**Product**
A six-legged wheeled planetary rover: a battery vehicle whose legs roll on wheels, with sensors on board and the means to pick up samples.

**Who needs it, and why**
- A university robotics team, for a planetary-exploration contest and the field tests that follow.
- The team builds, programs and mends it. One is built a year.

**Driving**
- At least 0.3 m/s on level ground.
- Slopes of 10 degrees in any direction; turns on the spot.
- Lifts any one wheel clear while the others carry it.
- One hour of mixed work on a charge.

**Samples**
- Picks objects of up to 0.5 kg and 70 mm across off the ground ahead.
- Holds one while it reaches for another.

**Sensing**
- Laser scanner at least 700 mm above the ground.
- The camera sees both sides and the ground ahead.

**Transport**
- Rolls through an 800 mm doorway.
- No more than 25 kg, for two people to carry.

**Equipment it must take**
- Scanner: 85.3 mm across, 144 mm tall, 1 kg, four M4 threads on a 28 mm square, 12 V; interface box 85 x 85 x 36 mm.
- Laptop: 305 x 240 x 16 mm on 8 mm feet, 1.6 kg, used open.
- USB camera: 96 x 26 x 24 mm, 1/4-20 tripod thread.

**Safety and surroundings**
- Emergency stop on the rover and by radio, to IEC 60204-1.
- After a stop it stays upright on a 10 degree slope.
- Dry sand and dust; no rain.

**Service**
- A damaged limb comes off whole, leads included, with hand tools.

**Maker**
A university workshop with printers, welding, lathes, saws, milling machines, a press brake and an electronics bench. Outside firms offer castings, laser cutting, moulding, springs, coating, gears and circuit boards.

**Design reasoning**

**What a leg has to hold**

My mass budget is 17.5 kg, but I take loads at 20 kg, since one-off structures grow. That is 33 N a wheel on average. Arms and mast put the centre of mass about 60 mm ahead of the middle, so I count on 42 N at a front wheel.

A passive rocker suspension would roll well, but can't lift a chosen wheel. So each leg is driven: swivel for steering, roll for cross slopes, hip, knee and wheel. That makes 30 bus servos in the legs. Roll, hip and knee use the large class: 8 N·m at stall on 12 V, 7.4 at the pack's 11.1 V, and 3.0 lasting if heat allows 0.37 of stall.

**Two motors at the hip, a spring at the knee**

A servo at the knee is simpler. It also asks less of the hip, because in the low stance the wheel stands almost under it. But it adds 155 g low on the leg, to be lifted at each step, and a 43 mm thick case at the knee. I put both pitch servos side by side at the hip and drive the shin through a crank and link with 20 mm arms. The leg then narrows from 114 mm at the hip to 46 at the knee.

The price is hip torque. In the low rolling stance the knee lies 200 x sin 34° = 112 mm ahead of the hip. With 5 N of shin and wheel taken off, 37 N x 0.112 m = 4.1 N·m, more than the servo can keep up. An extension spring along the thigh therefore pulls a cord round the knee. On a plain pulley its torque would grow more than fourfold, as its force rises from 52 N to about 240 N. The groove's floor is an eccentric cam instead, whose arm shrinks from 17 to 7 mm, so the spring gives 1.7 to 2.1 N·m from 30 degrees of bend to the stop. It relieves hip and knee alike. That leaves about 2.0 N·m, and 2.4 with uneven loading.

The thigh is milled from 6061. The shin is two 3 mm plates, 22 mm apart, with the wheel servo at its foot. A bearing in the outer plate carries the wheel, but the tyre overhangs it: on a middle leg the servo's output still takes about 33 N x 37 / 23 = 53 N sideways, and more while another wheel is lifted. I still need the maker's limit for that; if it is lower, the axle needs a second bearing.

**Hanging the legs from thin sheet**

A blocked wheel pushes 6.3 N·m / 0.07 m = 90 N at the tread on a full pack. With the leg at its longest, the swivel lies 0.53 m above that: 48 N·m. No servo shaft should see this, so a slim crossed roller bearing passes it into a milled housing under the rails. Its rating of 50 N·m leaves only 4%, with the wheel's load and shocks uncounted, so it isn't shown to hold. Before release a stronger bearing must go in, or the controller must cap the wheels' torque. At each corner two of the housing's three screws run through posts to a corner plate. The middle housings have four, two of them propped against the electronics tray.

**A deck that resists twist**

A plain 3 mm aluminium plate of 590 x 1,000 mm weighs 4.8 kg and twists easily. Four folded 2 mm rails, 38 mm high, and four box tubes of 30 x 20 x 1 mm come to less than 2 kg before their windows are cut. The closed section matters: uncut, the tube's torsion constant is about 12,600 mm⁴, against 32 for the same wall slit open. A bonded 6 mm bulkhead at each end passes the twist to the side rails.

**Arms that need help at full stretch**

Holding one sample while reaching for another calls for two arms. Each measures 413 mm from root to wrist, and about 145 more to the palm's end. The root lies 495 mm above the ground, so the gripper reaches it.

Stretched out with 0.5 kg, an arm asks about 5.2 N·m of its root servo, which peaks at 5.6 but lasts at 2.3. A larger servo would add mass at the very front. A cord from a post above takes the load instead: 25 N relieves the root, and the hoist can keep up 0.9 N·m / 19 mm = 47 N. At stall it pulls 136 N, so the post's foot is bolted to a bearer that runs back to the first cross tube.

The gripper winds a band round the object and pulls it against a pad. The open loop is 91 mm high, and unlike fingers it needs no shape matched to the stone.

**Seeing over the load**

A 45 mm square tube carries the scanner, with the middle of its window about 830 mm above the ground. The camera pans and tilts on a cage over it. The cage's four 8 mm posts shade narrow strips of the scan; I accept that to keep both sensors on one mast.

**Power, and stopping without falling**

I estimate 140 W in use. Two three-cell packs of 11.1 V and 8 Ah hold 178 Wh. They feed the servos directly: a converter for one side would have to pass some 103 A with everything stalled. Each pack serves its own side, with a fuse and a stop relay for each limb.

Cutting power at once would drop a standing rover. The stop is therefore of category 1: the controller crouches it onto the joints' stops in 2 s, and relays cut the limbs off after 3 to 9 s whatever the controller does.

**Processes for a single rover**

Nothing here repays a mould or die. Rails, trays and most plates are laser-cut, and folded where needed. Thighs, yokes and swivel housings are milled, journals turned. Arm links are printed in PETG, as they need seats on several faces; bonded steel sleeves keep the servos' screws from crushing the plastic. Servos, bearings, tyres, packs and shoulder screws are bought.

**Building and mending**

The frame goes together first. Each leg is built aside, with servo screws tightened after the bearings have lined the servo up, then hung under the rails. Trays, mast, hoist posts and arms follow. Leads run openly with slack at each joint and plug into a small board at each limb, so a limb comes off without drawing a lead through a closed hole.

**Check against the brief**

- Speed: 0.41 m/s unloaded; to be tested on sand.
- Slopes: climbing 10 degrees takes 0.4 N·m a wheel of 2.2 lasting. Across the slope the roll servos need about 2.3 of 3.0 at worst. Hips and knees on a slope along the rover's length, and turning on the spot, are to be tested.
- Lifting a wheel: not shown, as even once the rover has risen there is no reserve. The standing legs hold about 0.9 N·m, the lifted one up to 3.0 with its knee bent past 90 degrees, which is all that I assume the servo can keep up. I have to measure that, and work out a lift with less bend. From the low stance a front leg asks 3.4, so it may be up for seconds only.
- One hour: to be tested, as on paper it is only just reached. The right pack also feeds scanner and radio, 78 W in all, and nine tenths of its 89 Wh last 0.9 x 89 / 78 = 1.03 h.
- Samples: reach and loop size are met; at full stretch the hoist has to bear the load; the grip is to be tested.
- Scanner height: met, 830 mm. Camera view: met by its ranges, 150 degrees of pan and 60 of tilt each way, but software must keep it off its own pan servo.
- Doorway: met, 704 mm over the middle tyres with legs plumb.
- Mass: met by estimate, 17.5 to 20 kg.
- Equipment: met for scanner (four M4 holes 28 mm apart), laptop (306 x 241 mm inside its tray) and camera (1/4-20 screw). The interface box has room, but needs two M3 threads that I have yet to confirm.
- Emergency stop: missed. Both stops are provided, and upright on 10 degrees is to be tested with the controller working. But without power the rover creeps downhill, and if the controller itself fails nothing crouches it. Before release the wheels must get brakes that hold without power, at least 0.4 N·m each on 10 degrees, and a second, independent controller must halt the wheels and crouch the rover when the first doesn't. I still have to work out the brakes' kind, seat and release, and how the second controller notices the failure and takes over the servos' bus. Neither may add much to the load of a lifted leg or of the right pack, which have next to no reserve. The model doesn't yet have these brakes or the second controller.
- Sand: the ball bearings are shielded or sealed, but the joints have no boots, and the swivels' roller bearings and the plain bushes lie open; to be tested. The circuit boards need covers or a coating, which the model lacks.
- Limb removal: met; a corner leg hangs on three screws. An arm comes out of its root fork by five screws, once its hoist cord is untied and its lead clip unscrewed.

The largest doubt is the servos' lasting torque. If heat allows only a quarter of stall, 2 N·m, the low stance and a lifted leg are for short spells; I'll measure this first. The arms share one space, so software must keep them apart. With a servo stalled, the sheet beside some rail screws may pass its yield in small spots; these need backing plates, which aren't drawn yet.

design.py (build123d, millimetres) builds the pieces and their assembly, and ends with product, the parts list, where each made piece names the folder of its shop programs. Its other words: bodies: what moves as one, the first standing still; joins: how the copies of a body hold; joints: a tree, each at 0 in the pose drawn; stops: copies that meet at the end of a range; loops: pins that close a linkage; couples: gears, screws, belts and cables; rolls: how it runs on the floor; springs: their two ends; cables: drawn only; order: each copy with the way it comes from, and how far; show: about six seconds of the product at work; along: threaded on before the wire is fixed; slings: cloth or cord fast to two bodies; yearly: how many are made in a year; spec: the ratings, loads, sizes and flows of such a product; drives: what moves each axis; tools: tool points with their payload. Part 1 of 4:

FILE: design.py
"""Six-legged wheeled planetary rover: truss deck, six five-axis legs, two arms, two hoists and a scanner mast."""
import math
from collections import namedtuple

from build123d import *


# ---------------------------------------------------------------- sizes
# Deck sizes count from the middle of the deck's top; the front is -y.
DECK_W, DECK_L, DECK_TOP, DECK_PITCH = 590, 1000, 540, 3
RAIL_H, RAIL_T, FLANGE, END_FLANGE = 38, 2, 18, 30
PLATE, TRAY_T = 3, 1.5
TRUSS_H = 22
SIDE_STEP, SIDE_BASE = 37.5, 62
SIDE_BAYS = ((-417, 8, -1), (-80, 7, 1), (236, 6, 1))  # first window, count, way it points
END_STEP, END_BASE, END_REACH = 25, 42, 258
CROSS_Y = (-350, -108, 190, 350)  # front faces of the cross members
CROSS_W, CROSS_H, CROSS_T = 20, 30, 1  # their box tube
BULKHEAD_T, BULKHEAD_RIM, BULKHEAD_THREAD, BOND = 6, 4, 6, 0.1  # the plate in each end of the tube, and the epoxy round it
CROSS_LINE = [y + CROSS_W / 2 for y in CROSS_Y]
RIVET_NUT, PACKER = (5, 8.5), (7, RAIL_H - 2 * RAIL_T - CROSS_H)  # across and long
FLANGE_HOLE = 10.5  # screw line, from the web's outer face
RAIL_X = DECK_W / 2 - FLANGE_HOLE
END_Y = DECK_L / 2 - FLANGE_HOLE
CLEAR = {2: 2.4, 2.5: 2.9, 3: 3.4, 4: 4.5}
PITCH = {2: 0.4, 2.5: 0.45, 3: 0.5, 4: 0.7, 5: 0.8, 6: 1}
PRESS, BUSH_PRESS = 0.01, 0.03  # seats of ball bearings and of bushes are reamed so much under size
SLIP = 0.02  # taken off a shaft that slides into a bore, or added to the bore where the shaft is bought
BUSH_PLAY = 0.04 + BUSH_PRESS  # a free bush's bore over its shaft; a metal seat closes it by BUSH_PRESS
LEAD_IN, KEY_WAY = 0.3, 6.5  # chamfer at the mouth of a seat; hole that passes an M3 screw and its key
SUNK = {2.5: 5.6, 3: 6.72}  # heads of ISO 10642

# Bus servos for three lithium cells; their figures hold at SERVO_VOLTS. rows: the case holes' distances from the output; across: their offset in the two faces.
# back: both sockets lie in the face opposite the horn, in place of its first row of holes; the others have one in each narrow side.
Servo = namedtuple("Servo", "name wide long thick nose horn circle thread rows across boss grams stall rpm amps back")
LARGE = Servo("Large servo", 40, 65, 43, 14, 28, 22, 2.5, (24, 44), 11, 1.5, 155, 8, 45, 5.2, False)
MEDIUM = Servo("Medium servo", 40, 61, 38, 14, 28, 22, 2.5, (24, 42), 11, 1.5, 130, 6, 60, 4.1, False)
SMALL = Servo("Small servo", 36, 51, 33, 12, 22, 16, 2, (19, 33), 8, 2.7, 75, 2.5, 55, 1.4, True)
HEAD = SMALL._replace(name="Head servo", back=False)
STRONG = Servo("Arm servo", 35, 56, 35, 17, 24, 18, 2.5, (19, 33), 8, 2.7, 123, 6.1, 50, 4.5, True)  # sized for the stretched arm
CELLS, CELL_VOLTS, PACK_AH = 3, 3.7, 8  # a pack feeds the servos directly
SERVO_VOLTS, PACK_VOLTS = 12, round(CELLS * CELL_VOLTS, 1)
HORN, HORN_T, HORN_RECESS, BOSS_D, SIDE_INSET, CASE_HOLE = 3, 6, (6, 2), 6, 7, 6
BACK_SOCKET, PLUG_H = (5.5, -21), 10  # between a fork's ear and a link's cheek; a plug stands so far out
LASTING = 0.37  # lasting torque over the stall torque at SERVO_VOLTS; heat sets it, so it doesn't rise with the supply

# Legs. A leg's own frame lies on its swivel axis at the deck's top; its knee points to -y.
HIP_X, HIP_Y = 272, 440
SEAT_Z, SEAT_HALF, SEAT_ARM = (-RAIL_H - 9, -RAIL_H), 23, 8  # the swivel's housing, under the rails
SEAT_X, SEAT_Y, SEAT_POCKET, SEAT_LIP, CAP_T, CAP_PITCH = RAIL_X - HIP_X, (HIP_Y - END_Y, 60), 2.5, 38, 2.5, 35
SWIVEL_FACE, SWIVEL_Z, YOKE_CIRCLE = SEAT_Z[1] - SEAT_POCKET, SEAT_Z[0] - 3, 21  # the servo's face, the yoke's top, and its screws
ROLL_Z, HIP_Z, SERVO_GAP = -75, -117, 14
ROLL_RANGE, HIP_RANGE, BEND_RANGE = (-20, 20), (-20, 70), (10, 120)  # roll and hip have a stop at both ends, the knee at the top
PITCH_X = SERVO_GAP / 2 + LARGE.thick / 2
YOKE_W, YOKE_T, YOKE_RIB, YOKE_IN = 38, 3.5, (14, 8), LARGE.wide / 2 + PLATE + 1  # strap; width and depth of its rib; inner faces of its two walls
YOKE_EAR, YOKE_RING, YOKE_LIP, YOKE_LEG = (12.5, 5.4), 21.5, (35.5, 1), 9  # front wall's radius and thickness; rear wall's radius; its lip's bore and thickness
HORN_SPACER, ROLL_DOWELS, ROLL_DOWEL_L = 8, ((-10.5, 0), (10.5, 0)), 8  # the rear journal sets the roll servo back, clear of the knee link
YOKE_FRONT, YOKE_BACK = -YOKE_IN - YOKE_EAR[1], LARGE.wide / 2 + PLATE + HORN_SPACER + HORN
THIGH, SHIN, SKEW = 200, 190, 2.5  # the knee lies SKEW degrees behind the thigh's middle plane
KNEE_Y, KNEE_Z = THIGH * math.sin(math.radians(SKEW)), -THIGH * math.cos(math.radians(SKEW))
EAR_X, EAR_T, THIGH_D, STRUT = SERVO_GAP / 2 + LARGE.thick + HORN, 4, 32, 4.5
BAR_Z, BAR_T, BAR_MIDDLE, NODE_X, NODE_Z = -30, 5, 10, 25, -140
MIDDLE_EAR, MIDDLE_BOSS, MIDDLE_BACK, MIDDLE_TIP = (0.5, 4.5), 7, 6.2, (-2, 25)  # the ear between the pitch servos
BAR_WINDOW = (17.5, 46.5, 10.5)  # in the cross bar: from and to in x, and half its width
CHEEK_OUT, CHEEK_Z, CHEEK_FRONT, CHEEK_R = 23, -173, -19, 11
LINK_SLOT, LINK_FLOOR, WINDOW_X = 18, 2, 11
CORD_BAR_T, CORD_BAR_REACH, CHECK_LOOP = 6, 16, 330  # the check cord's loop, in straight runs, is as long on every leg
BRIDGE_H, BRIDGE_THREAD = 18, 7
BRIDGE_HOLES = [(s * (CHEEK_OUT - 3.5), CHEEK_Z - z) for s in (-1, 1) for z in (5, 13)]
CRANK, CRANK_T, LEVER_ANGLE = 20, 4, 27  # parallelogram arms, and the lever's angle behind the shin
CRANK_PIN, CRANK_BUSH = (6, 10), 8  # the crank's outer journal
LINK_D, TANG_T, NECK, BUSH_D, BUSH_FLANGE = 10, 3.5, 8, 6, 0.5
EYE = (38, 58)  # lengths of the tang and of the whole, from the eye
STEM_IN, STEM_D, STEM_THREAD = 10, 5, 15
SPRING_D, SPRING_WIRE, SPRING_COILS, SPRING_FREE, SPRING_PRELOAD = 16, 2.5, 22, 82, 2  # 7.35 N/mm; stretched by the preload with the knee straight
SPRING_TENSION, SPRING_GRADE = 37, "EN 10270-1 DH, 1900 MPa"  # N wound into the close coils, and their wire
SPRING_Z, TENDON_D, TENDON_EYE, SPLICE = BAR_Z - BAR_MIDDLE / 2, 2.5, 3.5, 16
SECTOR_T, SECTOR_GROOVE, SECTOR_ARC, KNOT_ANGLE = 6, 3, (55, 218), 66  # angles forward from the shin
CAM_R, CAM_OFFSET, CAM_ANGLE, CAM_ARC = 11, 6, 72, (55, 210)  # the tendon's pitch circle in the sector's groove, and where its centre lies
SHIN_GAP, SHIN_D, SHIN_TOP, SHIN_FOOT = 22, 38, 17, 20
SHIN_X = SHIN_GAP / 2 + PLATE
LEVER_Z, LEVER_R, SPACER_Z = (-25, -47), 4.5, (-92, -132)
DOWEL, STOP_OVER = 4, 0.008  # the hardened stop pin is ground to m6, so much over size
STOP_R = (CHEEK_R + DOWEL / 2) / math.sin(math.radians(BEND_RANGE[1] + SKEW))
DOWELS = {"Stop pin": (-STOP_R, 40), "Shin dowel": (sum(LEVER_Z) / 2, 2 * SHIN_X)}  # place along the shin, and length
DOWEL_FLOAT = 0.3  # the lower dowel lies in a slot, with so much room each way along the shin
WEB_T, WEB_Y, WEB_Z, WEB_TABS, TAB = 2, -14, (-46, -140), (-62, -116), 10
Bearing = namedtuple("Bearing", "name bore ring outer wide flange lip proud grams")
SWIVEL = Bearing("Swivel bearing", 30, 35.5, 41, 5, 41, 0, 0, 21)  # slim crossed rollers
ROLL = Bearing("Roll bearing", 8, 12, 19, 6, 22, 1.5, 0, 8)  # F698
REAR_ROLL = Bearing("Rear roll bearing", 30, 32, 37, 4, 37, 0, 0, 8)  # 6706
IDLER = Bearing("Idler bearing", 6, 8, 12, 4, 13.6, 0.8, 0, 1.9)  # MF126
KNEE = Bearing("Knee bearing", 5, 7, 13, 4, 15, 1, 0.5, 2.8)  # size F695, with an extended inner ring
# The knee's -x bearing lies against its plate and its cheek. The other stands off both, which takes up the scatter of sheets and spacers.
KNEE_FLOAT, KNEE_SEAT = 0.4, KNEE.outer + 0.03  # the seats leave room for retaining compound, which sets once the pin is tight
KNEE_STACK = (-SHIN_X - KNEE.lip - KNEE.proud, SHIN_X + KNEE.lip + KNEE.proud + KNEE_FLOAT)
CHEEK_IN = {-1: -KNEE_STACK[0], 1: KNEE_STACK[1] + KNEE_FLOAT}
IDLER_SLEEVE, SLEEVE_BORE, SLEEVE_COLLAR = 8, 3.1, (7.5, 1)  # the hip's idler floats on it, so that only the horn places the thigh
Pivot = namedtuple("Pivot", "name d long thread reach head high grams")  # shoulder screws
IDLER_PIN = Pivot("Idler screw", 4, 5, 3, 3.5, 7, 1.8, 1.2)  # in the arms
ROLL_PIN = Pivot("Roll screw", 8, 8, 6, 8, 12, 2.5, 7)  # its head leaves the hip 0.1 of end play between the two bearings
LINK_PIN = Pivot("Link screw", 5, 4.2, 4, 4, 9, 2, 2)
SPRING_PIN = Pivot("Spring screw", 6, 4, 5, 7, 9, 2.5, 3)
WHEEL = Bearing("Wheel bearing", 15, 17.9, 24, 5, 26, 1.1, 0, 8)  # F6802-2RS
WHEEL_D, RIM_D, NARROW, WIDE, TYRE_X = 140, 88, 32, 62, 18
AXLE_FLANGE, AXLE_THREAD, AXLE_SEAT, HEX, HEX_L = 4, 11, SHIN_GAP - WHEEL.lip, 12, 12  # 12 mm model-car wheel hexagon
HUB_X = AXLE_SEAT + WHEEL.wide - SHIN_GAP / 2
DISC_D, DISC_CIRCLE = 70, 60
# name, side, place along the deck, angles of the hip's pitch and of its roll outward
LEGS = (("front left", 1, -1, (27, 0)), ("front right", -1, -1, (37, 1.5)), ("middle left", 1, 0, (20, 0)),
        ("middle right", -1, 0, (23, 0)), ("rear left", 1, 1, (16, 1.5)), ("rear right", -1, 1, (10, 0)))

# Arms
ARM_X, ARM_Z, ARM_D, WALL, THICK_WALL, FORK = 100, -17, 26, 4, 6, 24
ARM_SERVOS = (STRONG,) * 4 + (SMALL,) * 2  # root, swing, shoulder, elbow, wrist and roll
ARM_IN = SMALL.thick / 2 + HORN
TAIL = SMALL.long - SMALL.nose
SOCKET = 12  # depth to which a link grips a servo's case
# A servo's screws clamp steel sleeves, not plastic; the sleeves are bonded into the link and drive it as dowels
LINER_D, LINER_PLAY, IDLER_BUSH = {2: 4, 2.5: 4.5}, 0.1, 5.5
LINERS = {f"{place} sleeve M{d}": (d, length) for place, length in (("Ear", WALL), ("Cheek", HORN)) for d in LINER_D}
ROOT_LINK, SHORT_LINK, UPPER_ARM, FOREARM = 2 * TAIL + THICK_WALL, FORK + THICK_WALL + TAIL, 110, 150
WRIST_Y, WRIST_Z = 6, -FORK - WALL - SMALL.wide / 2
HAUNCH_L, HAUNCH_H, HAUNCH_R = 10, 6, 8  # haunches carry the roll servo's cheeks on under the idler ear
ROOT_OUT, ROOT_HOLES = FORK + WALL, ((-13, 6), (13, 6), (0, -5))
PALM_W, PALM_L, PALM_Y, FIN = 38, 130, 15, 33
DRUM_D, DRUM_L, DRUM_Y, DRUM_Z = 22, 28, -4, 100
BAND_W, BAND_T, BAND_Z, BAND_Y, BAND_HOLES = 25, 1, 19, 106, ((-7, 10), (7, 10))
HOUSING_Z, HOUSING_Y, GRIP_TURNS = (51, 128), -19, 2.75
HOUSING_HOLES = [(x, z) for x in (-9, 9) for z in (HOUSING_Z[0] + 4.5, HOUSING_Z[1] - 4.5)]
JAW_Z, JAW_H = (32, 104), 20
# name, side, angles of root, swing, shoulder, elbow, wrist and roll, and how far the hoist has paid out
ARMS = (("right", -1, (4, 0, 23, -93, 99, 84, 1440)), ("left", 1, (-186, -91, 22, -98, -25, 0, 1080)))

# Hoists
POST_X, POST_W, POST_H, POST_FOOT, POST_HEAD, POST_TAB, POST_SHELF, GUSSET_H = 190, 38, 256, 28, 22, 14, 55, 17
POST_Y, HOIST_Y = -DECK_L / 2 + RAIL_T, 16
POST_HOLES = [(s * (POST_W / 2 + 9.5), y) for s in (-1, 1) for y in (9, 21)]
# A post's flanges are screwed to a foot inside it, and that through rail and corner plate to a bearer, which reaches back to the first cross member
FOOT_FLOOR, FOOT_CHEEK, FOOT_TOP, FOOT_BOLTS, FOOT_SCREWS = 8, 3.5, 56, ((0, 9), (0, 23)), ((16, 25), (16, 51))
BEARER_T, BEARER_H, BEARER_SCREW, BEARER_THREAD = 8, (21, 12), -11, 12
SHELF_TAB, SHELF_SCREW, SHELF_PLAY = (7, 42, 18), (14.5, POST_H - 12), 0.1  # the tabs that tie the shelf to the flanges: from and to in y, and their depth
PULLEY_D, PULLEY_T, PULLEY_HUB, GROOVE, GROOVES = 47, 14, 2, 3, (5.5, 10.5)
GROOVE_ROOT, CORD_D, CORD_HOLE, HOIST_TURNS = 37, 1.5, (20.2, 0), 5

# Mast and head
MAST, MAST_Z, LATTICE_STEP, LATTICE_Z = 45, (-36, 188), 39, (6, 156)
MAST_Y = CROSS_Y[1] - MAST / 2
FOOT_HOLES, FOOT_REACH, HEAD_HOLES = (-13, -25), 12, [(x, 176) for x in (-7, 7)]
HEAD_Z, HEAD_LOW, HEAD_TOP, HEAD_INSERT = (160, 194), 53, 82, 33
CAGE, CAGE_POST, CAGE_PITCH, CAGE_H, CAGE_THREAD, CAGE_CROSS_HOLES = 105, 8, 95, 149, 9, (22, 70, 127)
SCANNER_D, SCANNER_H, SCANNER_BASE, SCANNER_HOLES = 85.3, 144, 60, 28
TILT_Y, TILT_Z, CAMERA_Y, CAMERA_Z, TILT_ANGLE = -4, 26, -39, 4, 12
CAMERA = (96, 26, 24)

# Equipment on the trays: name, centre, size, grams, finish, what it is
TRAY_Z = -RAIL_T + TRAY_T
Module = namedtuple("Module", "name at size grams finish sockets bought step", defaults=(0,))
MODULES = (Module("Scanner interface", (-12, -12), (85, 85, 36), 160, "black plastic", "y", "laser scanner interface box 12 V, Ethernet"),
           Module("Bus adapter", (219, 14), (50, 76, 22), 60, "white plastic", "x", "USB hub with servo bus adapter 1 Mbit/s and one isolated input", 4),
           Module("Regulator", (-70, 144), (44, 64, 18), 70, "black plastic", "x", "DC-DC converter 9-18 V to 12 V 3 A"),
           Module("Radio stop", (-165, 144), (40, 60, 18), 40, "black plastic", "x", "radio stop receiver 12 V with relay contact 2 A"),
           Module("Inertial unit", (25, 144), (36, 44, 14), 25, "black plastic", "x", "inertial measurement unit, USB 5 V"))
TRAY_WINDOWS = ((-126, -34, 108, 84), (126, -34, 108, 84), (-124, 62, 136, 72), (124, 62, 136, 72), (-3, -12, 94, 48), (0, 65, 88, 66), (0, -72, 92, 28),
                (-221, -10, 34, 130), (219, 14, 34, 40), (226, -52, 44, 46), (94, 145, 102, 70), (211, 145, 108, 70), (232, 84, 56, 28),
                (-19, 145, 52, 70), (-119, 145, 46, 70), (-208, 145, 28, 70), (-70, 144, 26, 32), (-168, 144, 26, 28))
TRAY_LAP, TRAY_TAB = 5, 10  # between its screws the tray laps a cross member by so much; half the width of a screw's tab
STOP_AT, MASTER_AT = (-248, 150), (-240, 96)
BOARD, BOARD_AT, BOARD_T, STANDOFF, STANDOFF_HOLE = (132, 108), (126, -34), 1.6, 8, 4.2  # a fuse board for each side
BOARD_HOLES = [(a * (BOARD[0] / 2 - 4.5), b * (BOARD[1] / 2 - 4.5)) for a in (-1, 1) for b in (-1, 1)] + [(0, BOARD[1] / 2 - 4.5)]
BRANCH_X, BRANCH_Y = {"arm": -44, "front": -17, "rear": 17, "middle": 44}, 44  # the limbs' plugs, counted outward; their latches face the board's rear edge
PLUGS = {"stop": (-49, -48), "master": (-38, -48), "logic": (-27, -48), "supply": (0, -46), "link": (35, -48), "bus": (49, -48)}
POLES, PEGS = 10.9, ((-10.9, -3.2), (10.9, -3.2))  # XT90 plug; pegs of a Mega-Fit plug
LIMB_BOARD, LIMB_X, LIMB_HOLES = (104, 30), {"arm": 92, "leg": 204}, ((-48, 0), (48, 0))  # under the cross members
LIMB_INLET, LIMB_OUTLETS = (-30, 0), [(10 * k - 11, -6) for k in range(6)]
TRUNK_D, LEAD_D, CLIP_W, CLIP_REACH = 6, 3, 8, 9
CLIPS = {"Trunk clip": TRUNK_D, "Loom clip": 9.5}
LOOM_OFF = 42  # an arm's leads run so far from its middle, on the side of the servos' backs
LOOM_CLIPS = {s: s * ARM_X - LOOM_OFF - CLIP_REACH for s in (-1, 1)}  # the screws of their clips, under the front rail
PACK, PACK_X, PACK_Y, PACK_TRAY, PACK_STOP = (50, 165, 28), 240, -235, 56, (22, 11)
LAPTOP, LAPTOP_AT, LID_ANGLE, LAPTOP_FEET, LAPTOP_TRAY = (305, 240, 16), (12, 250), 146, 8, 280
LAPTOP_STRAP, STRAP_W, STRAP_T = 410, 20, 1
LIP_H, LIP_OUT = (13.5, 25), LAPTOP[0] / 2 + 0.5 + TRAY_T  # the laptop tray's folded sides, in front and behind
LIP_STEP, LIP_TAB, LIP_FLOOR = 370, 30, 11  # where they rise, how far they turn in round the corners, and the floor beside them

CUT, KEEP = Mode.SUBTRACT, Mode.INTERSECT
X, Y, Z = Vector(1, 0, 0), Vector(0, 1, 0), Vector(0, 0, 1)
SIDES = (-1, 1)


# ---------------------------------------------------------------- drawing aids
def sin(degrees):
    return math.sin(math.radians(degrees))


def cos(degrees):
    return math.cos(math.radians(degrees))


def spot(x, y, z, way=Z, up=None):
    """A place whose z points along way, and whose y points along up."""
    up = (Y if abs(way.Z) > 0.9 else Z) if up is None else up
    return Plane((x, y, z), x_dir=up.cross(way), z_dir=way).location


def ring(diameter, count=4, start=45):
    return [(diameter / 2 * cos(start + k * 360 / count), diameter / 2 * sin(start + k * 360 / count)) for k in range(count)]


def square(pitch):
    return [(a * pitch / 2, b * pitch / 2) for a in SIDES for b in SIDES]


def outline(*corners):
    """A face inside corners (x, y) or (x, y, radius)."""
    points, runs = [Vector(c[0], c[1]) for c in corners], []
    for k, (corner, p) in enumerate(zip(corners, points)):
        a, b = (points[k - 1] - p).normalized(), (points[(k + 1) % len(points)] - p).normalized()
        r, half = corner[2] if len(corner) > 2 else 0, a.get_angle(b) / 2
        reach = r * cos(half) / sin(half)
        runs.append((p + a * reach, p + (a + b).normalized() * (r / sin(half) - r), p + b * reach) if r else (p, p, p))
    edges = []
    for before, run in zip(runs[-1:] + runs, runs):
        if (run[0] - before[2]).length > 1e-6:
            edges.append(Edge.make_line(before[2], run[0]))
        if (run[0] - run[2]).length > 1e-6:
            edges.append(Edge.make_three_point_arc(*run))
    face = Face(Wire(edges))
    return face if face.normal_at().Z > 0 else -face


def panel(x0, x1, y0, y1, r=0):
    return outline((x0, y0, r), (x1, y0, r), (x1, y1, r), (x0, y1, r))


def lobes(a, ra, b, rb):
    """Two circles and the tangents between them."""
    a, b = Vector(a), Vector(b)
    u = (b - a).normalized()
    turn = math.degrees(math.acos((ra - rb) / (b - a).length))
    left, right = u.rotate(Axis.Z, turn), u.rotate(Axis.Z, -turn)
    return Face(Wire([Edge.make_line(a + right * ra, b + right * rb), Edge.make_three_point_arc(b + right * rb, b + u * rb, b + left * rb),
                      Edge.make_line(b + left * rb, a + left * ra), Edge.make_three_point_arc(a + left * ra, a - u * ra, a + right * ra)]))


def folded(t, *path):
    """The section of a sheet that lies to the left of path, bent square with an inside radius of t."""
    points = [Vector(p) for p in path]
    ways = [(b - a).normalized() for a, b in zip(points, points[1:])]
    near, far = [], []
    for p, a, b in zip(points, ways[:1] + ways, ways + ways[-1:]):
        turn = round(a.cross(b).Z)
        q = p + Z.cross(a + b if turn else a) * t
        near.append((p.X, p.Y, {1: 2 * t, -1: t, 0: 0}[turn]))
        far.append((q.X, q.Y, {1: t, -1: 2 * t, 0: 0}[turn]))
    return outline(*near, *far[::-1])


def prism(faces, axis, a, b, mode=Mode.ADD):
    """Extrudes faces from a to b along "x" (drawn in y, z), "y" (in x, z) or "z" (in x, y)."""
    plane, way = {"x": (Plane.YZ.offset(a), X), "y": (Plane.XZ.offset(-a), Y), "z": (Plane.XY.offset(a), Z)}[axis]
    faces = faces if isinstance(faces, list) else faces.faces()
    extrude([plane * f for f in faces], b - a, dir=way, mode=mode)


def block(x0, x1, y0, y1, z0, z1, mode=Mode.ADD):
    prism(panel(x0, x1, y0, y1), "z", z0, z1, mode)


def rounds(d, points, axis, a, b, mode=Mode.ADD):
    prism([Pos(*p) * Face(Wire.make_circle(d / 2)) for p in points], axis, a, b, mode)


def holes(d, points, axis, a, b):
    rounds(d, points, axis, a, b, CUT)


def countersinks(d, places):
    """Cones of 90 degrees, d across, that open along the z of each place."""
    with Locations(*places):
        Cone(0, d / 2, d / 2, align=(Align.CENTER, Align.CENTER, Align.MAX), mode=CUT)


def seat(d, at, axis, a, b, mouths=()):
    """A bore from a to b, with a lead-in at each of mouths."""
    holes(d, [at], axis, a, b)
    for end in mouths:
        centre, way = {"x": ((end, *at), X), "y": ((at[0], end, at[1]), Y), "z": ((*at, end), Z)}[axis]
        with Locations(spot(*centre, way if end == b else -way)):
            Cone(d / 2, d / 2 + LEAD_IN, LEAD_IN, align=(Align.CENTER, Align.CENTER, Align.MAX), mode=CUT)


def flared(face, axis, back, front, edge=0.6):
    """Extrudes face from back to front, and chamfers it all round at the front."""
    way, plane = math.copysign(1, front - back), {"x": Plane.YZ, "y": Plane.XZ, "z": Plane.XY}[axis]
    prism(face, axis, *sorted((back, front - way * edge)))
    start = plane.offset((front - way * edge) * (-1 if axis == "y" else 1)) * face
    extrude(start if start.normal_at().dot({"x": X, "y": Y, "z": Z}[axis]) * way > 0 else -start, edge, taper=45)


def turned(*profile, mode=Mode.ADD):
    """Revolves corners (radius, z) about z."""
    revolve(Plane.XZ * outline(*profile), Axis.Z, mode=mode)


def bar(d, z0, z1, edge=0.3, bore=0):
    """A round length with broken edges."""
    r = d / 2
    turned((bore / 2, z0), (r - edge, z0), (r, z0 + edge), (r, z1 - edge), (r - edge, z1), (bore / 2, z1))


def hexagon(across_flats, turn=0):
    return outline(*ring(across_flats / cos(30), 6, turn))


def truss(centres, base, middle, height=TRUSS_H, r=1.2):
    """Triangular windows at (place, way it points), height tall over their rounded tips."""
    tip = r * (math.hypot(base / 2, height) / (base / 2) - 1)
    return [outline((c - base / 2, middle - way * height / 2, r), (c + base / 2, middle - way * height / 2, r), (c, middle + way * (height / 2 + tip), r))
            for c, way in centres]


def horn_holes(servo, centre=(0, 0)):
    return [(centre[0] + x, centre[1] + y) for x, y in ring(servo.circle)]


def case_holes(servo, rows=None):
    return [(s * servo.across, -row) for s in SIDES for row in rows or servo.rows]


def side_holes(servo):
    return [(-row, s * (servo.thick / 2 - SIDE_INSET)) for s in SIDES for row in servo.rows]


# ---------------------------------------------------------------- deck
SERVO_SEATS = [(HIP_Y * row, -1 if row > 0 else 1) for row in (-1, 0, 1)]  # swivel axis, and the way that its servo's case lies
CORNER_HOLES = [(RAIL_X, y) for y in (464, 477)] + [(x, END_Y) for x in (246, 272)]
CORNER_POST_HOLES, CORNER_BOLTS = ([(POST_X + x, -POST_Y - y) for x, y in points] for points in (POST_HOLES, FOOT_BOLTS))
TRAY_POSTS, TRAY_POST = [(HIP_X - SEAT_X, y) for y in SEAT_Y], (8, RAIL_H - RAIL_T)  # they prop the middle swivels against the tray
RAIL_POSTS, RAIL_POST = [(HIP_X + s * SEAT_X, END_Y) for s in SIDES], (8, RAIL_H - 2 * RAIL_T - PLATE)  # and these the corner swivels against the corner plates
PACK_HOLES = [(PACK_X + s * 22, y) for s in SIDES for y in CROSS_LINE[:2]]
LAPTOP_HOLES = [(s * 110, y) for s in SIDES for y in CROSS_LINE[2:]]
TRAY_HOLES = [(s * x, y) for s in SIDES for x, y in ((45, CROSS_LINE[1]), (180, CROSS_LINE[1]), (PACK_X + 22, CROSS_LINE[2]), (180, CROSS_LINE[2]))]
CROSS_TOP = sorted({s * abs(x) for x, _ in PACK_HOLES + LAPTOP_HOLES + TRAY_HOLES for s in SIDES})
CROSS_UNDER = sorted(s * (x + dx) for x in LIMB_X.values() for dx, _ in LIMB_HOLES for s in SIDES)
CROSS_END, CROSS_LOW = RAIL_X + BULKHEAD_T / 2, -RAIL_T - CROSS_H
BULKHEAD = [size - 2 * (CROSS_T + BOND) for size in (CROSS_W, CROSS_H)]
MAST_FOOT_X = MAST / 2 + FOOT_REACH
BEARER_HOLES, BEARER_WAY = [(s * POST_X, BEARER_SCREW) for s in SIDES], 8  # a post bearer's screw passes the tube's rear wall with its head


def seat_holes(y, way):
    """Where a swivel's housing is screwed to the side rail's lower flange; its other screws pass through posts."""
    return [(RAIL_X, y + way * along) for along in (SEAT_Y[1:] if y else SEAT_Y)]


def make_side_rail_left():
    out, end = DECK_W / 2, DECK_L / 2 - RAIL_T
    through, seats = [(RAIL_X, y) for y in (*CROSS_LINE, -END_Y, END_Y)], [p for place in SERVO_SEATS for p in seat_holes(*place)]
    with BuildPart() as rail:
        prism(folded(RAIL_T, (out - FLANGE, -RAIL_H), (out, -RAIL_H), (out, 0), (out - FLANGE, 0)), "y", -end, end)
        windows = [(first + k * SIDE_STEP, way * (-1) ** k) for first, count, way in SIDE_BAYS for k in range(count)]
        prism(truss(windows, SIDE_BASE, -RAIL_H / 2), "x", out - RAIL_T, out, CUT)
        for y, way in SERVO_SEATS:  # the lower flange gives way to each swivel servo
            block(out - FLANGE, out, *sorted((y - way * 21, y + way * 52)), -RAIL_H, -RAIL_H + 2 * RAIL_T, CUT)
        holes(CLEAR[3], through + [(x, s * y) for x, y in CORNER_HOLES[:2] for s in SIDES], "z", -RAIL_T, 0)
        holes(KEY_WAY, seats, "z", -RAIL_T, 0)
        holes(CLEAR[3], through + seats, "z", -RAIL_H, -RAIL_H + RAIL_T)
    return rail.part


def make_side_rail_right():
    with BuildPart() as rail:
        add(make_side_rail_left())
        mirror(about=Plane.YZ, mode=Mode.REPLACE)
    return rail.part


def end_rail(with_arms):
    out, span = -DECK_L / 2, DECK_W / 2 - FLANGE - 0.5
    with BuildPart() as rail:
        prism(folded(RAIL_T, (out + END_FLANGE, 0), (out, 0), (out, -RAIL_H), (out + FLANGE, -RAIL_H)), "x", -span, span)
        for s in SIDES:  # the web runs on past a bend relief and covers the side rail's end
            tongue = [(span, -5), (span + RAIL_T, -5), (span + RAIL_T, 0), (DECK_W / 2, 0)]
            prism(outline(*[(s * x, z) for x, z in tongue], *[(s * x, -RAIL_H - z) for x, z in tongue[::-1]]), "y", out, out + RAIL_T)
        windows = [(k * END_STEP, 1 if k % 2 else -1) for k in range(-10, 11) if not (with_arms and abs(k * END_STEP) == ARM_X)]
        within = panel(-END_REACH, END_REACH, -RAIL_H, 0)
        prism([(w & within).face() for w in truss(windows, END_BASE, -RAIL_H / 2)], "y", out, out + RAIL_T, CUT)
        holes(CLEAR[3], [(s * x, -y) for x, y in CORNER_HOLES[2:] + CORNER_POST_HOLES for s in SIDES], "z", -RAIL_T, 0)
        seats = [(s * x, -y) for x, y in RAIL_POSTS[:1] for s in SIDES]
        holes(CLEAR[3], seats, "z", -RAIL_T, 0)
        holes(CLEAR[3], seats + [(x, -END_Y) for x in LOOM_CLIPS.values()] * with_arms, "z", -RAIL_H, -RAIL_H + RAIL_T)
        if with_arms:
            holes(CLEAR[4], [(s * x, -y) for x, y in CORNER_BOLTS for s in SIDES], "z", -RAIL_T, 0)
            holes(CLEAR[3], [(s * ARM_X + x, ARM_Z + z) for s in SIDES for x, z in ROOT_HOLES], "y", out, out + RAIL_T)
    return rail.part


def make_front_rail():
    return end_rail(True)


def make_rear_rail():
    return end_rail(False)


def cross_windows():
    """In x and z: the truss, which leaves the bays closed where the bearers of mast and hoist posts meet it."""
    bays = [k for k in range(-10, 11) if abs(k) not in (1, 2, round(POST_X / END_STEP))]
    return truss([(k * END_STEP, 1 if k % 2 else -1) for k in bays], END_BASE - 6, -RAIL_T - CROSS_H / 2, TRUSS_H - 4, 2.2)


def make_cross_member():
    """A closed tube, which keeps the deck from twisting. It enters the side rails 4 low, and a packer fills the gap. All four have every hole."""
    ends, middle = [(s * RAIL_X, CROSS_W / 2) for s in SIDES], CROSS_W / 2
    with BuildPart() as member:
        prism(panel(0, CROSS_W, CROSS_LOW, -RAIL_T) - panel(CROSS_T, CROSS_W - CROSS_T, CROSS_LOW + CROSS_T, -RAIL_T - CROSS_T), "x", -CROSS_END, CROSS_END)
        prism(cross_windows(), "y", 0, CROSS_W, CUT)
        holes(CLEAR[3], ends, "z", CROSS_LOW, -RAIL_T)
        holes(RIVET_NUT[0], [(x, middle) for x in CROSS_TOP], "z", -RAIL_T - CROSS_T, -RAIL_T)
        holes(RIVET_NUT[0], [(x, middle) for x in CROSS_UNDER], "z", CROSS_LOW, CROSS_LOW + CROSS_T)
        holes(RIVET_NUT[0], [(s * MAST_FOOT_X, z) for s in SIDES for z in FOOT_HOLES], "y", 0, CROSS_W)
        holes(CLEAR[4], BEARER_HOLES, "y", 0, CROSS_T)
        holes(BEARER_WAY, BEARER_HOLES, "y", CROSS_W - CROSS_T, CROSS_W)
    return member.part


def make_bulkhead():
    """Bonded flush into a cross member's end, it keeps the tube square and passes its twist to the screws in both flanges of the side rail"""
    w, h = (size / 2 for size in BULKHEAD)
    with BuildPart() as bulkhead:
        prism(panel(-w, w, -h, h, 1), "z", 0, BULKHEAD_T)
        prism(panel(BULKHEAD_RIM - w, w - BULKHEAD_RIM, BULKHEAD_THREAD - h, h - BULKHEAD_THREAD, 3), "z", 0, BULKHEAD_T, CUT)
        holes(3, [(0, BULKHEAD_T / 2)], "y", -h, h)
    return bulkhead.part


def make_corner_plate():
    """Joins the top flanges of two rails, and carries a hoist post."""
    x, y = DECK_W / 2 - 2 * RAIL_T, DECK_L / 2 - 2 * RAIL_T
    with BuildPart() as plate:
        prism(outline((x, y, 2), (154, y, 2), (154, 470, 3), (256, 470, 8), (272, 458, 5), (x, 458, 2)), "z", 0, PLATE)
        holes(3, CORNER_HOLES + CORNER_POST_HOLES, "z", 0, PLATE)
        holes(CLEAR[4], CORNER_BOLTS, "z", 0, PLATE)
        holes(CLEAR[3], RAIL_POSTS, "z", 0, PLATE)
    return plate.part


def make_tray_post():
    with BuildPart() as post:
        bar(TRAY_POST[0], 0, TRAY_POST[1], bore=CLEAR[3])
    return post.part


def make_rail_post():
    with BuildPart() as post:
        bar(RAIL_POST[0], 0, RAIL_POST[1], bore=CLEAR[3])
    return post.part


def module_holes(module):
    return [(0, s * (module.size[1] / 2 - 8)) for s in SIDES]


def make_electronics_tray():
    edge, front, back = DECK_W / 2 - FLANGE - 1, CROSS_Y[1], CROSS_Y[2] + CROSS_W
    inner, notch = PACK_X - PACK_TRAY / 2 - 2, LAPTOP_TRAY / 2 + 2
    half = [(inner, front, 3), (inner, front + CROSS_W + 2, 2), (266, front + CROSS_W + 2, 3), (266, -40, 3), (250, -30, 3), (250, 51, 3), (edge, 51, 3),
            (edge, back, 3), (notch, back, 3), (notch, CROSS_Y[2] - 2, 2)]
    with BuildPart() as tray:
        prism(outline(*half, *[(-x, y, r) for x, y, r in half[::-1]]), "z", 0, TRAY_T)
        prism([panel(x - w / 2, x + w / 2, y - h / 2, y + h / 2, 8) for x, y, w, h in TRAY_WINDOWS], "z", 0, TRAY_T, CUT)
        for line, lap in ((CROSS_LINE[1], front + CROSS_W - TRAY_LAP), (CROSS_LINE[2], CROSS_Y[2] + TRAY_LAP)):
            row = sorted(x for x, y in TRAY_HOLES if y == line)
            prism([panel(a + TRAY_TAB, b - TRAY_TAB, lap, lap + math.copysign(2 * CROSS_W, line - lap), 5) for a, b in zip(row, row[1:])], "z", 0, TRAY_T, CUT)
        screws = TRAY_HOLES + [(s * x, y) for x, y in TRAY_POSTS for s in SIDES]
        holes(CLEAR[3], screws + [(m.at[0] + x, m.at[1] + y) for m in MODULES for x, y in module_holes(m)], "z", 0, TRAY_T)
        holes(STANDOFF_HOLE, [(s * BOARD_AT[0] + x, BOARD_AT[1] + y) for x, y in BOARD_HOLES for s in SIDES], "z", 0, TRAY_T)
        holes(16.3, [STOP_AT], "z", 0, TRAY_T)
        holes(12.3, [MASTER_AT], "z", 0, TRAY_T)
    return tray.part


def make_battery_tray():
    """Its waist takes the pack's strap; a tongue, folded up out of each window, stops the pack at either end."""
    half = [(PACK_TRAY / 2, CROSS_Y[0], 3), (PACK_TRAY / 2, PACK_Y - 12, 2), (PACK[0] / 2, PACK_Y - 12, 1), (PACK[0] / 2, PACK_Y + 12, 1),
            (PACK_TRAY / 2, PACK_Y + 12, 2), (PACK_TRAY / 2, CROSS_Y[1] + CROSS_W, 3)]
    face, (wide, high) = PACK[1] / 2 + 0.5, PACK_STOP
    root = face + 2 * TRAY_T + 2
    with BuildPart() as tray:
        prism(outline(*half, *[(-x, y, r) for x, y, r in half[::-1]]), "z", 0, TRAY_T)
        prism([panel(-19, 19, PACK_Y + s * 16, PACK_Y + s * root, 3) for s in SIDES], "z", 0, TRAY_T, CUT)
        prism([panel(-15, 15, PACK_Y + s * (root + 10), PACK_Y + s * PACK[1], 5) for s in SIDES], "z", 0, TRAY_T, CUT)  # its ends are forked
        for s in SIDES:
            prism(folded(TRAY_T, *[(PACK_Y + s * face, high), (PACK_Y + s * face, 0), (PACK_Y + s * root, 0)][::s]), "x", -wide / 2, wide / 2)
        holes(CLEAR[3], [(x - PACK_X, y) for x, y in PACK_HOLES], "z", 0, TRAY_T)
    return tray.part


def make_laptop_tray():
    """Its folded sides carry the overhang behind the last cross member, and turn in round the laptop's four corners."""
    left, right, back = LAPTOP_AT[0] - LIP_OUT, LAPTOP_AT[0] + LIP_OUT, DECK_L / 2 - END_FLANGE - 2
    t, (low, high), front = TRAY_T, LIP_H, LAPTOP_AT[1] + 8
    ends, clear = (LAPTOP_AT[1] - 0.5 - t, LAPTOP_AT[1] + LAPTOP[1] + 0.5 + t), 2 * t + 2
    with BuildPart() as tray:
        prism(folded(t, (left, low), (left, 0), (right, 0), (right, low)), "y", front, back)
        for x, s in ((left, 1), (right, -1)):
            prism(folded(t, *[(x, front), (x, ends[0]), (x + s * LIP_TAB, ends[0])][::s]), "z", clear, low)
            prism(folded(t, *[(x + s * LIP_TAB, ends[1]), (x, ends[1]), (x, LIP_STEP)][::s]), "z", clear, high)
        prism(outline((-LAPTOP_TRAY / 2, CROSS_Y[2], 3), (LAPTOP_TRAY / 2, CROSS_Y[2], 3), (LAPTOP_TRAY / 2, front), (left + 8, front), (-LAPTOP_TRAY / 2, 225, 8)), "z", 0, t)
        prism([panel(-112, 128, y0, y1, 10) for y0, y1 in ((214, 350), (370, back - 14))], "z", 0, t, CUT)
        prism([panel(left + LIP_FLOOR, right - LIP_FLOOR, y0, y1, 10) for y0, y1 in ((284, 350), (370, 446))], "z", 0, t, CUT)  # between the laptop's feet
        block(LAPTOP_HOLES[0][0] + TRAY_TAB, LAPTOP_HOLES[-1][0] - TRAY_TAB, CROSS_Y[2], CROSS_LINE[3], 0, t, CUT)
        holes(CLEAR[3], LAPTOP_HOLES, "z", 0, t)
    return tray.part

def make_fuse_board():
    with BuildPart() as board:
        prism(panel(-BOARD[0] / 2, BOARD[0] / 2, -BOARD[1] / 2, BOARD[1] / 2), "z", 0, BOARD_T)
        holes(3.2, BOARD_HOLES, "z", 0, BOARD_T)
        holes(3, [(x + dx, BRANCH_Y - dy) for x in BRANCH_X.values() for dx, dy in PEGS], "z", 0, BOARD_T)
    return board.part


def make_limb_board():
    with BuildPart() as board:
        prism(panel(-LIMB_BOARD[0] / 2, LIMB_BOARD[0] / 2, -LIMB_BOARD[1] / 2, LIMB_BOARD[1] / 2), "z", 0, BOARD_T)
        holes(3.2, LIMB_HOLES, "z", 0, BOARD_T)
        holes(3, [(LIMB_INLET[0] + dx, LIMB_INLET[1] + dy) for dx, dy in PEGS], "z", 0, BOARD_T)
    return board.part


# ---------------------------------------------------------------- legs
CRADLE_Z = [HIP_Z + row for row in LARGE.rows]
CRADLE_LOW, CRADLE_TOP = CRADLE_Z[0] - ROLL_Z - 5, CRADLE_Z[1] - ROLL_Z + 6  # edges of the two plates that hold the pitch servos, from the roll axis
FRONT_HOLES = [(s * (SERVO_GAP / 2 + SIDE_INSET), z - ROLL_Z) for s in SIDES for z in CRADLE_Z]
REAR_HOLES = [(s * (SERVO_GAP / 2 + LARGE.thick - SIDE_INSET), z - ROLL_Z) for s in SIDES for z in CRADLE_Z]
LEVER_PIN = (CRANK * sin(LEVER_ANGLE), -CRANK * cos(LEVER_ANGLE))
SEAT_SCREWS = [(s * SEAT_X, y) for s in SIDES for y in SEAT_Y]
RING = (33, SWIVEL.bore + 0.1, SEAT_Z[0] - SWIVEL_Z)
# Counted down from the horn's face: the top of the hub's shoulder, the shoulder, and the hub's end, 0.1 short of the yoke.
HUB_Z = (0.5 - HORN, SWIVEL_FACE - HORN - SEAT_Z[0] - SWIVEL.wide, SWIVEL_FACE - HORN - SWIVEL_Z - 0.1)
HUB_BORE = 12


def seat_outline():
    (front, rear), h, r = SEAT_Y, SEAT_HALF, 3.2
    inner, outer, tip = SEAT_X - SEAT_ARM / 2, SEAT_X + SEAT_ARM / 2, SEAT_ARM / 2
    half = [(inner, -h, r), (inner, front - tip, 3.5), (outer, front - tip, 3.5), (outer, -h, r), (h, -h, 3), (h, h, 3), (outer, h + 6, r), (outer, rear + tip, 3.5),
            (inner - 1, rear + tip, 3.5), (inner - 1, h + 2, r)]
    return outline(*half, *[(-x, y, r) for x, y, r in half[::-1]])


def seat_pocket():
    return panel(-MEDIUM.wide / 2 - 0.3, MEDIUM.wide / 2 + 0.3, -MEDIUM.nose - 0.3, MEDIUM.long - MEDIUM.nose + 0.3, 3.2)


def make_swivel_housing():
    """Passes the leg's weight and tilting moment from the bearing to the rails, so that the servo on it gives torque only"""
    low, top = SEAT_Z
    with BuildPart() as housing:
        prism(seat_outline(), "z", low, top)
        prism(seat_pocket(), "z", SWIVEL_FACE, top, CUT)
        holes(SEAT_LIP, [(0, 0)], "z", low, top)
        seat(SWIVEL.outer - PRESS, (0, 0), "z", low, low + SWIVEL.wide, [low])
        holes(CLEAR[2.5], [(x, -y) for x, y in case_holes(MEDIUM)], "z", low, top)
        holes(2.5, square(CAP_PITCH), "z", low, top)
        holes(3, SEAT_SCREWS, "z", low, top)
    return housing.part


def make_swivel_cap():
    """Holds the bearing's outer ring in"""
    with BuildPart() as cap:
        rounds(2 * SEAT_HALF, [(0, 0)], "z", 0, CAP_T)
        rounds(9, square(CAP_PITCH), "z", 0, CAP_T)
        holes(SEAT_LIP, [(0, 0)], "z", 0, CAP_T)
        holes(CLEAR[2.5], square(CAP_PITCH), "z", 0, CAP_T)
        countersinks(SUNK[2.5], [Pos(x, y, CAP_T) for x, y in square(CAP_PITCH)])
    return cap.part


def make_swivel_hub():
    """Its recess centres the horn. The yoke's screws clamp the bearing's inner ring between its shoulder and the thrust ring"""
    (top, shoulder, end), r = HUB_Z, (SWIVEL.bore - PRESS) / 2
    with BuildPart() as hub:
        turned((HUB_BORE / 2, top), (RING[0] / 2, top), (RING[0] / 2, shoulder), (r, shoulder), (r, end - 0.5), (r - 0.5, end), (HUB_BORE / 2, end))
        seat(MEDIUM.horn + SLIP, (0, 0), "z", top, 0, [top])
        holes(CLEAR[2.5], horn_holes(MEDIUM), "z", 0, end)
        countersinks(SUNK[2.5], [Pos(x, y, end) for x, y in horn_holes(MEDIUM)])
        holes(3, ring(YOKE_CIRCLE, 4, 0), "z", 0, end)
    return hub.part


def make_thrust_ring():
    with BuildPart() as thrust:
        bar(RING[0], 0, RING[2], 0.2, RING[1])
    return thrust.part


def yoke_wall(r):
    """In x and z: it tapers from the strap to a round of radius r about the roll axis."""
    half, drop = YOKE_W / 2, SWIVEL_Z - YOKE_T - ROLL_Z
    lean = math.degrees(math.atan2(drop, half) - math.acos(r / math.hypot(half, drop)))
    side = [(half, SWIVEL_Z), (half, SWIVEL_Z - YOKE_T), (r * (1 + sin(lean)) / cos(lean), ROLL_Z - r, r)]
    return outline(*side, *[(-c[0], *c[1:]) for c in side[::-1]])


def yoke_legs():
    """In x and z: the rear wall with the two legs that hold the roll servo."""
    inner, outer, foot = LARGE.across - YOKE_LEG / 2, LARGE.across + YOKE_LEG / 2, ROLL_Z - LARGE.rows[1] - YOKE_LEG / 2
    side = [(YOKE_RING - 0.5, ROLL_Z), (outer - 0.5, foot, 4), (inner, foot, 4), (inner, ROLL_Z - YOKE_RING - 1, 6.2)]
    return yoke_wall(YOKE_RING) + outline(*side, *[(-c[0], *c[1:]) for c in side[::-1]])


def yoke_pockets():
    """In x and y: either side of the rib."""
    return [panel(s * YOKE_RIB[0] / 2, s * YOKE_W, -YOKE_IN, YOKE_IN, 6.2) for s in SIDES]


STRAP_HOLES, RIB_HOLES = ring(YOKE_CIRCLE, 2, 0), ring(YOKE_CIRCLE, 2, 90)


def make_hip_yoke():
    """A ribbed bridge with a bearing in each wall. They take the leg's fore-and-aft moment 55 apart, so that the roll servo gives torque only."""
    axis = (0, ROLL_Z)
    with BuildPart() as yoke:
        block(-YOKE_W / 2, YOKE_W / 2, -YOKE_IN, YOKE_IN, SWIVEL_Z - YOKE_RIB[1], SWIVEL_Z)
        prism(yoke_pockets(), "z", SWIVEL_Z - YOKE_RIB[1], SWIVEL_Z - YOKE_T, CUT)
        prism(yoke_wall(YOKE_EAR[0]), "y", YOKE_FRONT, -YOKE_IN)
        prism(yoke_wall(YOKE_RING), "y", YOKE_IN, YOKE_BACK)
        prism(yoke_legs(), "y", YOKE_BACK - PLATE, YOKE_BACK)
        seat(ROLL.outer - PRESS, axis, "y", YOKE_FRONT, -YOKE_IN, [YOKE_FRONT])
        holes(YOKE_LIP[0], [axis], "y", YOKE_IN, YOKE_BACK)
        seat(REAR_ROLL.outer - PRESS, axis, "y", YOKE_IN + YOKE_LIP[1], YOKE_BACK, [YOKE_BACK])
        holes(CLEAR[2.5], [(x, ROLL_Z + z) for x, z in case_holes(LARGE)], "y", YOKE_BACK - PLATE, YOKE_BACK)
        holes(CLEAR[3], STRAP_HOLES + RIB_HOLES, "z", SWIVEL_Z - YOKE_RIB[1], SWIVEL_Z)
        countersinks(SUNK[3], [spot(*p, SWIVEL_Z - YOKE_RIB[1], -Z) for p in RIB_HOLES])
    return yoke.part


def make_roll_plate():
    """Joins the roll journal to both pitch servos; their leads pass its windows. At each end of the roll's range a land on its top lies against the yoke's strap."""
    land = lambda z: ((SWIVEL_Z - YOKE_T - ROLL_Z - z * cos(ROLL_RANGE[1])) / sin(ROLL_RANGE[1]), z)
    side = [(48, CRADLE_LOW, 4), (48, CRADLE_TOP, 4), land(CRADLE_TOP), land(15.5), (17, 12)]
    with BuildPart() as plate:
        prism(outline(*side, *[(-c[0], *c[1:]) for c in side[::-1]]), "z", 0, PLATE)
        prism([panel(s * PITCH_X - 9, s * PITCH_X + 9, CRADLE_LOW + 6, CRADLE_TOP - 6, 3) for s in SIDES], "z", 0, PLATE, CUT)
        holes(CLEAR[2.5], REAR_HOLES, "z", 0, PLATE)
        holes(CLEAR[4], [(0, 0)], "z", 0, PLATE)
        for p in ROLL_DOWELS:
            seat(DOWEL + SLIP, p, "z", 0, PLATE, [0])
    return plate.part


COLLAR_Z = (0.5 - HORN, YOKE_BACK - HORN - YOKE_IN - YOKE_LIP[1] - REAR_ROLL.wide)  # counted from the horn's face


def make_horn_spacer():
    """The roll axis' rear journal. Its collar centres the horn and lies against the bearing; two dowels drive the roll plate"""
    (back, shoulder), r, collar = COLLAR_Z, (REAR_ROLL.bore - PRESS) / 2, REAR_ROLL.ring / 2
    with BuildPart() as spacer:
        turned((0, back), (collar, back), (collar, shoulder), (r, shoulder), (r, HORN_SPACER - 0.5), (r - 0.5, HORN_SPACER), (0, HORN_SPACER))
        seat(LARGE.horn + SLIP, (0, 0), "z", back, 0, [back])
        holes(CLEAR[2.5], horn_holes(LARGE), "z", 0, HORN_SPACER)
        countersinks(SUNK[2.5], [Pos(x, y, HORN_SPACER) for x, y in horn_holes(LARGE)])
        holes(4, [(0, 0)], "z", 0, HORN_SPACER)
        for p in ROLL_DOWELS:
            seat(DOWEL - PRESS, p, "z", 0, HORN_SPACER, [HORN_SPACER])
    return spacer.part


TONGUE, TONGUE_EDGE = 7, 0.5
TONGUE_BACK = LARGE.wide / 2 - TONGUE
HIP_STOP = HIP_Z - ROLL_Z + (THIGH_D / 2 - LARGE.wide / 2 * cos(HIP_RANGE[1] + SKEW)) / sin(HIP_RANGE[1] + SKEW)


def pivot_outline():
    half = [(19, CRADLE_TOP, 4), (19, CRADLE_LOW, 4), (SERVO_GAP / 2, CRADLE_LOW, 3.2), (SERVO_GAP / 2, HIP_STOP, 2)]
    return outline(*half, *[(-x, y, r) for x, y, r in half[::-1]])


def pivot_tongue():
    return panel(-SERVO_GAP / 2, SERVO_GAP / 2, CRADLE_LOW - 3, CRADLE_TOP - 2, 2)


def make_pivot_plate():
    """Its tongue spaces the two pitch servos and takes the roll screw. The thigh's middle ear stops forward on its foot, and rearward on the tongue."""
    with BuildPart() as plate:
        prism(pivot_outline(), "z", 0, PLATE)
        flared(pivot_tongue(), "z", 0, -TONGUE, TONGUE_EDGE)
        holes(CLEAR[2.5], FRONT_HOLES, "z", 0, PLATE)
        countersinks(SUNK[2.5], [Pos(x, y, PLATE) for x, y in FRONT_HOLES])
        holes(ROLL_PIN.thread, [(0, 0)], "z", -TONGUE, PLATE)
    return plate.part


def make_knee_crank():
    """A pin through its centre runs in the thigh's middle ear, which takes the link's force off the servo's shaft."""
    with BuildPart() as crank:
        prism(lobes((0, 0), LARGE.horn / 2 + 1, (0, -CRANK), 5), "z", 0, CRANK_T)
        holes(CLEAR[2.5], horn_holes(LARGE), "z", 0, CRANK_T)
        countersinks(SUNK[2.5], [Pos(x, y, CRANK_T) for x, y in horn_holes(LARGE)])
        holes(LINK_PIN.thread, [(0, -CRANK)], "z", 0, CRANK_T)
        seat(CRANK_PIN[0] + SLIP, (0, 0), "z", 0, CRANK_T, [CRANK_T])
    return crank.part


def make_idler_sleeve():
    with BuildPart() as sleeve:
        bar(IDLER.bore - SLIP, 0, IDLER_SLEEVE, 0.2, SLEEVE_BORE)
        bar(SLEEVE_COLLAR[0], IDLER_SLEEVE - SLEEVE_COLLAR[1], IDLER_SLEEVE, 0.2, SLEEVE_BORE)
    return sleeve.part


def thigh_front():
    """The thigh seen from the front, in x and z: three ears, cross bar, four struts and the knee's cheeks."""
    r, out, under = 3.2, EAR_X + EAR_T, BAR_Z - BAR_T  # inside corners R3.2
    top, foot, lead = THIGH_D / 2, KNEE_Z - CHEEK_R, 0.8
    half = lambda s: [(s * c[0], *c[1:]) for c in (
        (EAR_X, BAR_Z, 5.2), (EAR_X, top - lead), (EAR_X + lead, top), (out, top), (out, BAR_Z, 20), (CHEEK_OUT, CHEEK_Z, 20), (CHEEK_OUT, foot), (CHEEK_IN[s] + lead, foot),
        (CHEEK_IN[s], foot + lead), (CHEEK_IN[s], CHEEK_Z), (NODE_X - 5.5, NODE_Z, 20), (WINDOW_X, BAR_Z - BAR_MIDDLE, r))]
    middle = [(MIDDLE_EAR[0], BAR_Z, r), (MIDDLE_EAR[0], MIDDLE_TIP[1]), (MIDDLE_EAR[1], MIDDLE_TIP[1]), (MIDDLE_EAR[1], BAR_Z, r)]
    slope = (out - CHEEK_OUT) / (BAR_Z - CHEEK_Z)
    window = [(WINDOW_X + STRUT - 0.5, under), (out - slope * BAR_T - STRUT, under), (NODE_X - 0.5, NODE_Z - 7)]
    with BuildSketch() as sketch:
        add(outline(*half(1), *half(-1)[::-1], *middle))
        for s in SIDES:
            add(outline(*[(s * x, z, r) for x, z in window]), mode=CUT)
    return sketch.sketch


def thigh_side():
    """The thigh seen from the side, in y and z."""
    half, r = THIGH_D / 2, 5.2
    with BuildSketch() as sketch:
        add(outline((-half, half, half), (half, half, half), (half, CHEEK_Z), (KNEE_Y + CHEEK_R, CHEEK_Z), (KNEE_Y + CHEEK_R, KNEE_Z - CHEEK_R, CHEEK_R),
                    (-6, KNEE_Z - CHEEK_R, 14), (CHEEK_FRONT, CHEEK_Z - BRIDGE_H - 2), (CHEEK_FRONT, CHEEK_Z), (-half, CHEEK_Z)))
        add(outline((4 - half, -46, r), (half - 4, -56, r), (half - 4, NODE_Z + 5, r), (4 - half, NODE_Z + 5, r)), mode=CUT)
        add(panel(4 - half, half - 4, CHEEK_Z + 2, NODE_Z - 5, r), mode=CUT)
    return sketch.sketch


def middle_tail():
    """The corners of the middle ear's pointed top, in y and z. At the rear end of the hip's range its front lies flat on the pivot plate's tongue."""
    half, lean, top = THIGH_D / 2, -HIP_RANGE[0] - SKEW, MIDDLE_TIP[1]
    return [(-half, (TONGUE_BACK - half * cos(lean)) / sin(lean)), ((top * sin(lean) - TONGUE_BACK) / cos(lean), top), MIDDLE_TIP, (MIDDLE_BACK, MIDDLE_BOSS / 2)]


def bar_windows():
    near, far, half = BAR_WINDOW
    return [panel(s * near, s * far, -half, half, 5.2) for s in SIDES]


PIN_FLATS, SPRING_THREAD = 3, SPRING_PIN.reach + 1.5
PIN = (KNEE.bore - SLIP, KNEE_STACK[1] + CHEEK_OUT + 8, KNEE.ring - SLIP, CHEEK_OUT - KNEE_STACK[1] + PIN_FLATS, 6)  # shank, its length, head, its height, across its flats


def make_thigh():
    out, half, (left, right) = EAR_X + EAR_T, THIGH_D / 2, MIDDLE_EAR
    with BuildPart() as thigh:
        prism(thigh_front(), "y", CHEEK_FRONT, KNEE_Y + CHEEK_R)
        prism(thigh_side(), "x", -out, out, KEEP)
        block(left, right, -half, half, -half, half, CUT)
        prism(outline((-half, -half), *middle_tail(), (MIDDLE_BACK, -half)), "x", left, right)
        block(-LINK_SLOT / 2, LINK_SLOT / 2, LINK_FLOOR, half, BAR_Z - BAR_MIDDLE - 4, -MIDDLE_BOSS, CUT)  # the knee link's way behind the middle ear and through the cross bar
        prism(bar_windows(), "z", BAR_Z - BAR_T - 1, BAR_Z, CUT)
        holes(CLEAR[2.5], horn_holes(LARGE), "x", EAR_X, out)
        holes(CRANK_BUSH + 1, [(0, 0)], "x", EAR_X, out)
        seat(CRANK_BUSH - BUSH_PRESS, (0, 0), "x", left, right, [right])
        seat(IDLER.outer - PRESS, (0, 0), "x", -out, -EAR_X, [-out])
        holes(KNEE.bore, [(KNEE_Y, KNEE_Z)], "x", -CHEEK_OUT, 0)
        seat(KNEE.ring, (KNEE_Y, KNEE_Z), "x", 0, CHEEK_OUT, [CHEEK_OUT])
        holes(CLEAR[3], [(s * NODE_X, NODE_Z) for s in SIDES], "y", -half, half)
        holes(SPRING_PIN.thread, [(0, SPRING_Z)], "y", -half, SPRING_THREAD - half)
        holes(2.5, BRIDGE_HOLES, "y", CHEEK_FRONT, CHEEK_FRONT + BRIDGE_THREAD)
    return thigh.part


def make_knee_bridge():
    with BuildPart() as bridge:
        prism(panel(-CHEEK_OUT - 0.5, CHEEK_OUT + 0.5, CHEEK_Z - BRIDGE_H, CHEEK_Z, 1), "z", 0, PLATE)
        holes(CLEAR[2.5], BRIDGE_HOLES, "z", 0, PLATE)
    return bridge.part


CORD_BAR_THREAD = 10


def make_cord_bar():
    """Arches over the knee link."""
    half = [(NODE_X - 3.5, CORD_BAR_REACH, 3), (NODE_X - 3.5, 0), (NODE_X + 3.5, 0), (NODE_X + 3.5, CORD_BAR_REACH + 4, 7)]
    with BuildPart() as tie:
        prism(outline(*half, *[(-c[0], *c[1:]) for c in half[::-1]]), "z", 0, CORD_BAR_T)
        holes(3, [(s * NODE_X, CORD_BAR_T / 2) for s in SIDES], "y", 0, CORD_BAR_THREAD)
    return tie.part


def eye_outline():
    """In y and z. Its neck passes the middle ear and the knee's sleeve."""
    r, (tang, length) = LINK_D / 2 + 0.01, EYE
    half = [(r, -r, r), (r, 3, 5.2), (NECK / 2, 7, 5.2), (NECK / 2, tang - 8, 5.2), (r, tang - 4), (r, length + 1)]
    return outline(*half, *[(-c[0], *c[1:]) for c in half[::-1]])


def make_link_eye():
    """A round shank along z, tapped for the stem, with a flat eye at the origin."""
    r, (tang, length) = LINK_D / 2, EYE
    with BuildPart() as end:
        turned((0, -r), (r, -r), (r, length - 0.5), (r - 0.5, length), (0, length))
        for s in SIDES:
            block(s * TANG_T / 2, s * r, -r, r, -r, tang, CUT)
        prism(eye_outline(), "x", -r, r, KEEP)
        seat(BUSH_D - BUSH_PRESS, (0, 0), "x", -TANG_T / 2, TANG_T / 2, [-TANG_T / 2])
        holes(STEM_D, [(0, 0)], "z", length - STEM_IN - 2, length)
    return end.part


STEM_L = THIGH - 2 * EYE[1] + 2 * STEM_IN


def make_link_stem():
    with BuildPart() as stem:
        bar(STEM_D, 0, STEM_L, 0.5)
    return stem.part


def on_sector(angle, r):
    """In the shin's y and z."""
    return -r * sin(angle), -r * cos(angle)


def on_cam(angle, r, along=0):
    """r from the cam's centre, and on from there along the tangent."""
    return tuple(map(sum, zip(on_sector(CAM_ANGLE, CAM_OFFSET), on_sector(angle, r), on_sector(angle + 90, along))))


SECTOR_R = CAM_R + CAM_OFFSET
SECTOR_RIM, CAM_ROOT, CAM_RUN_OUT = SECTOR_R + 1.5, CAM_R - TENDON_D / 2, (-5, 18)
KNOT = on_sector(KNOT_ANGLE, SECTOR_R - 1.5)
LEVER_BORE = KNEE.ring + 0.3  # it holds the sleeve in line for the pin
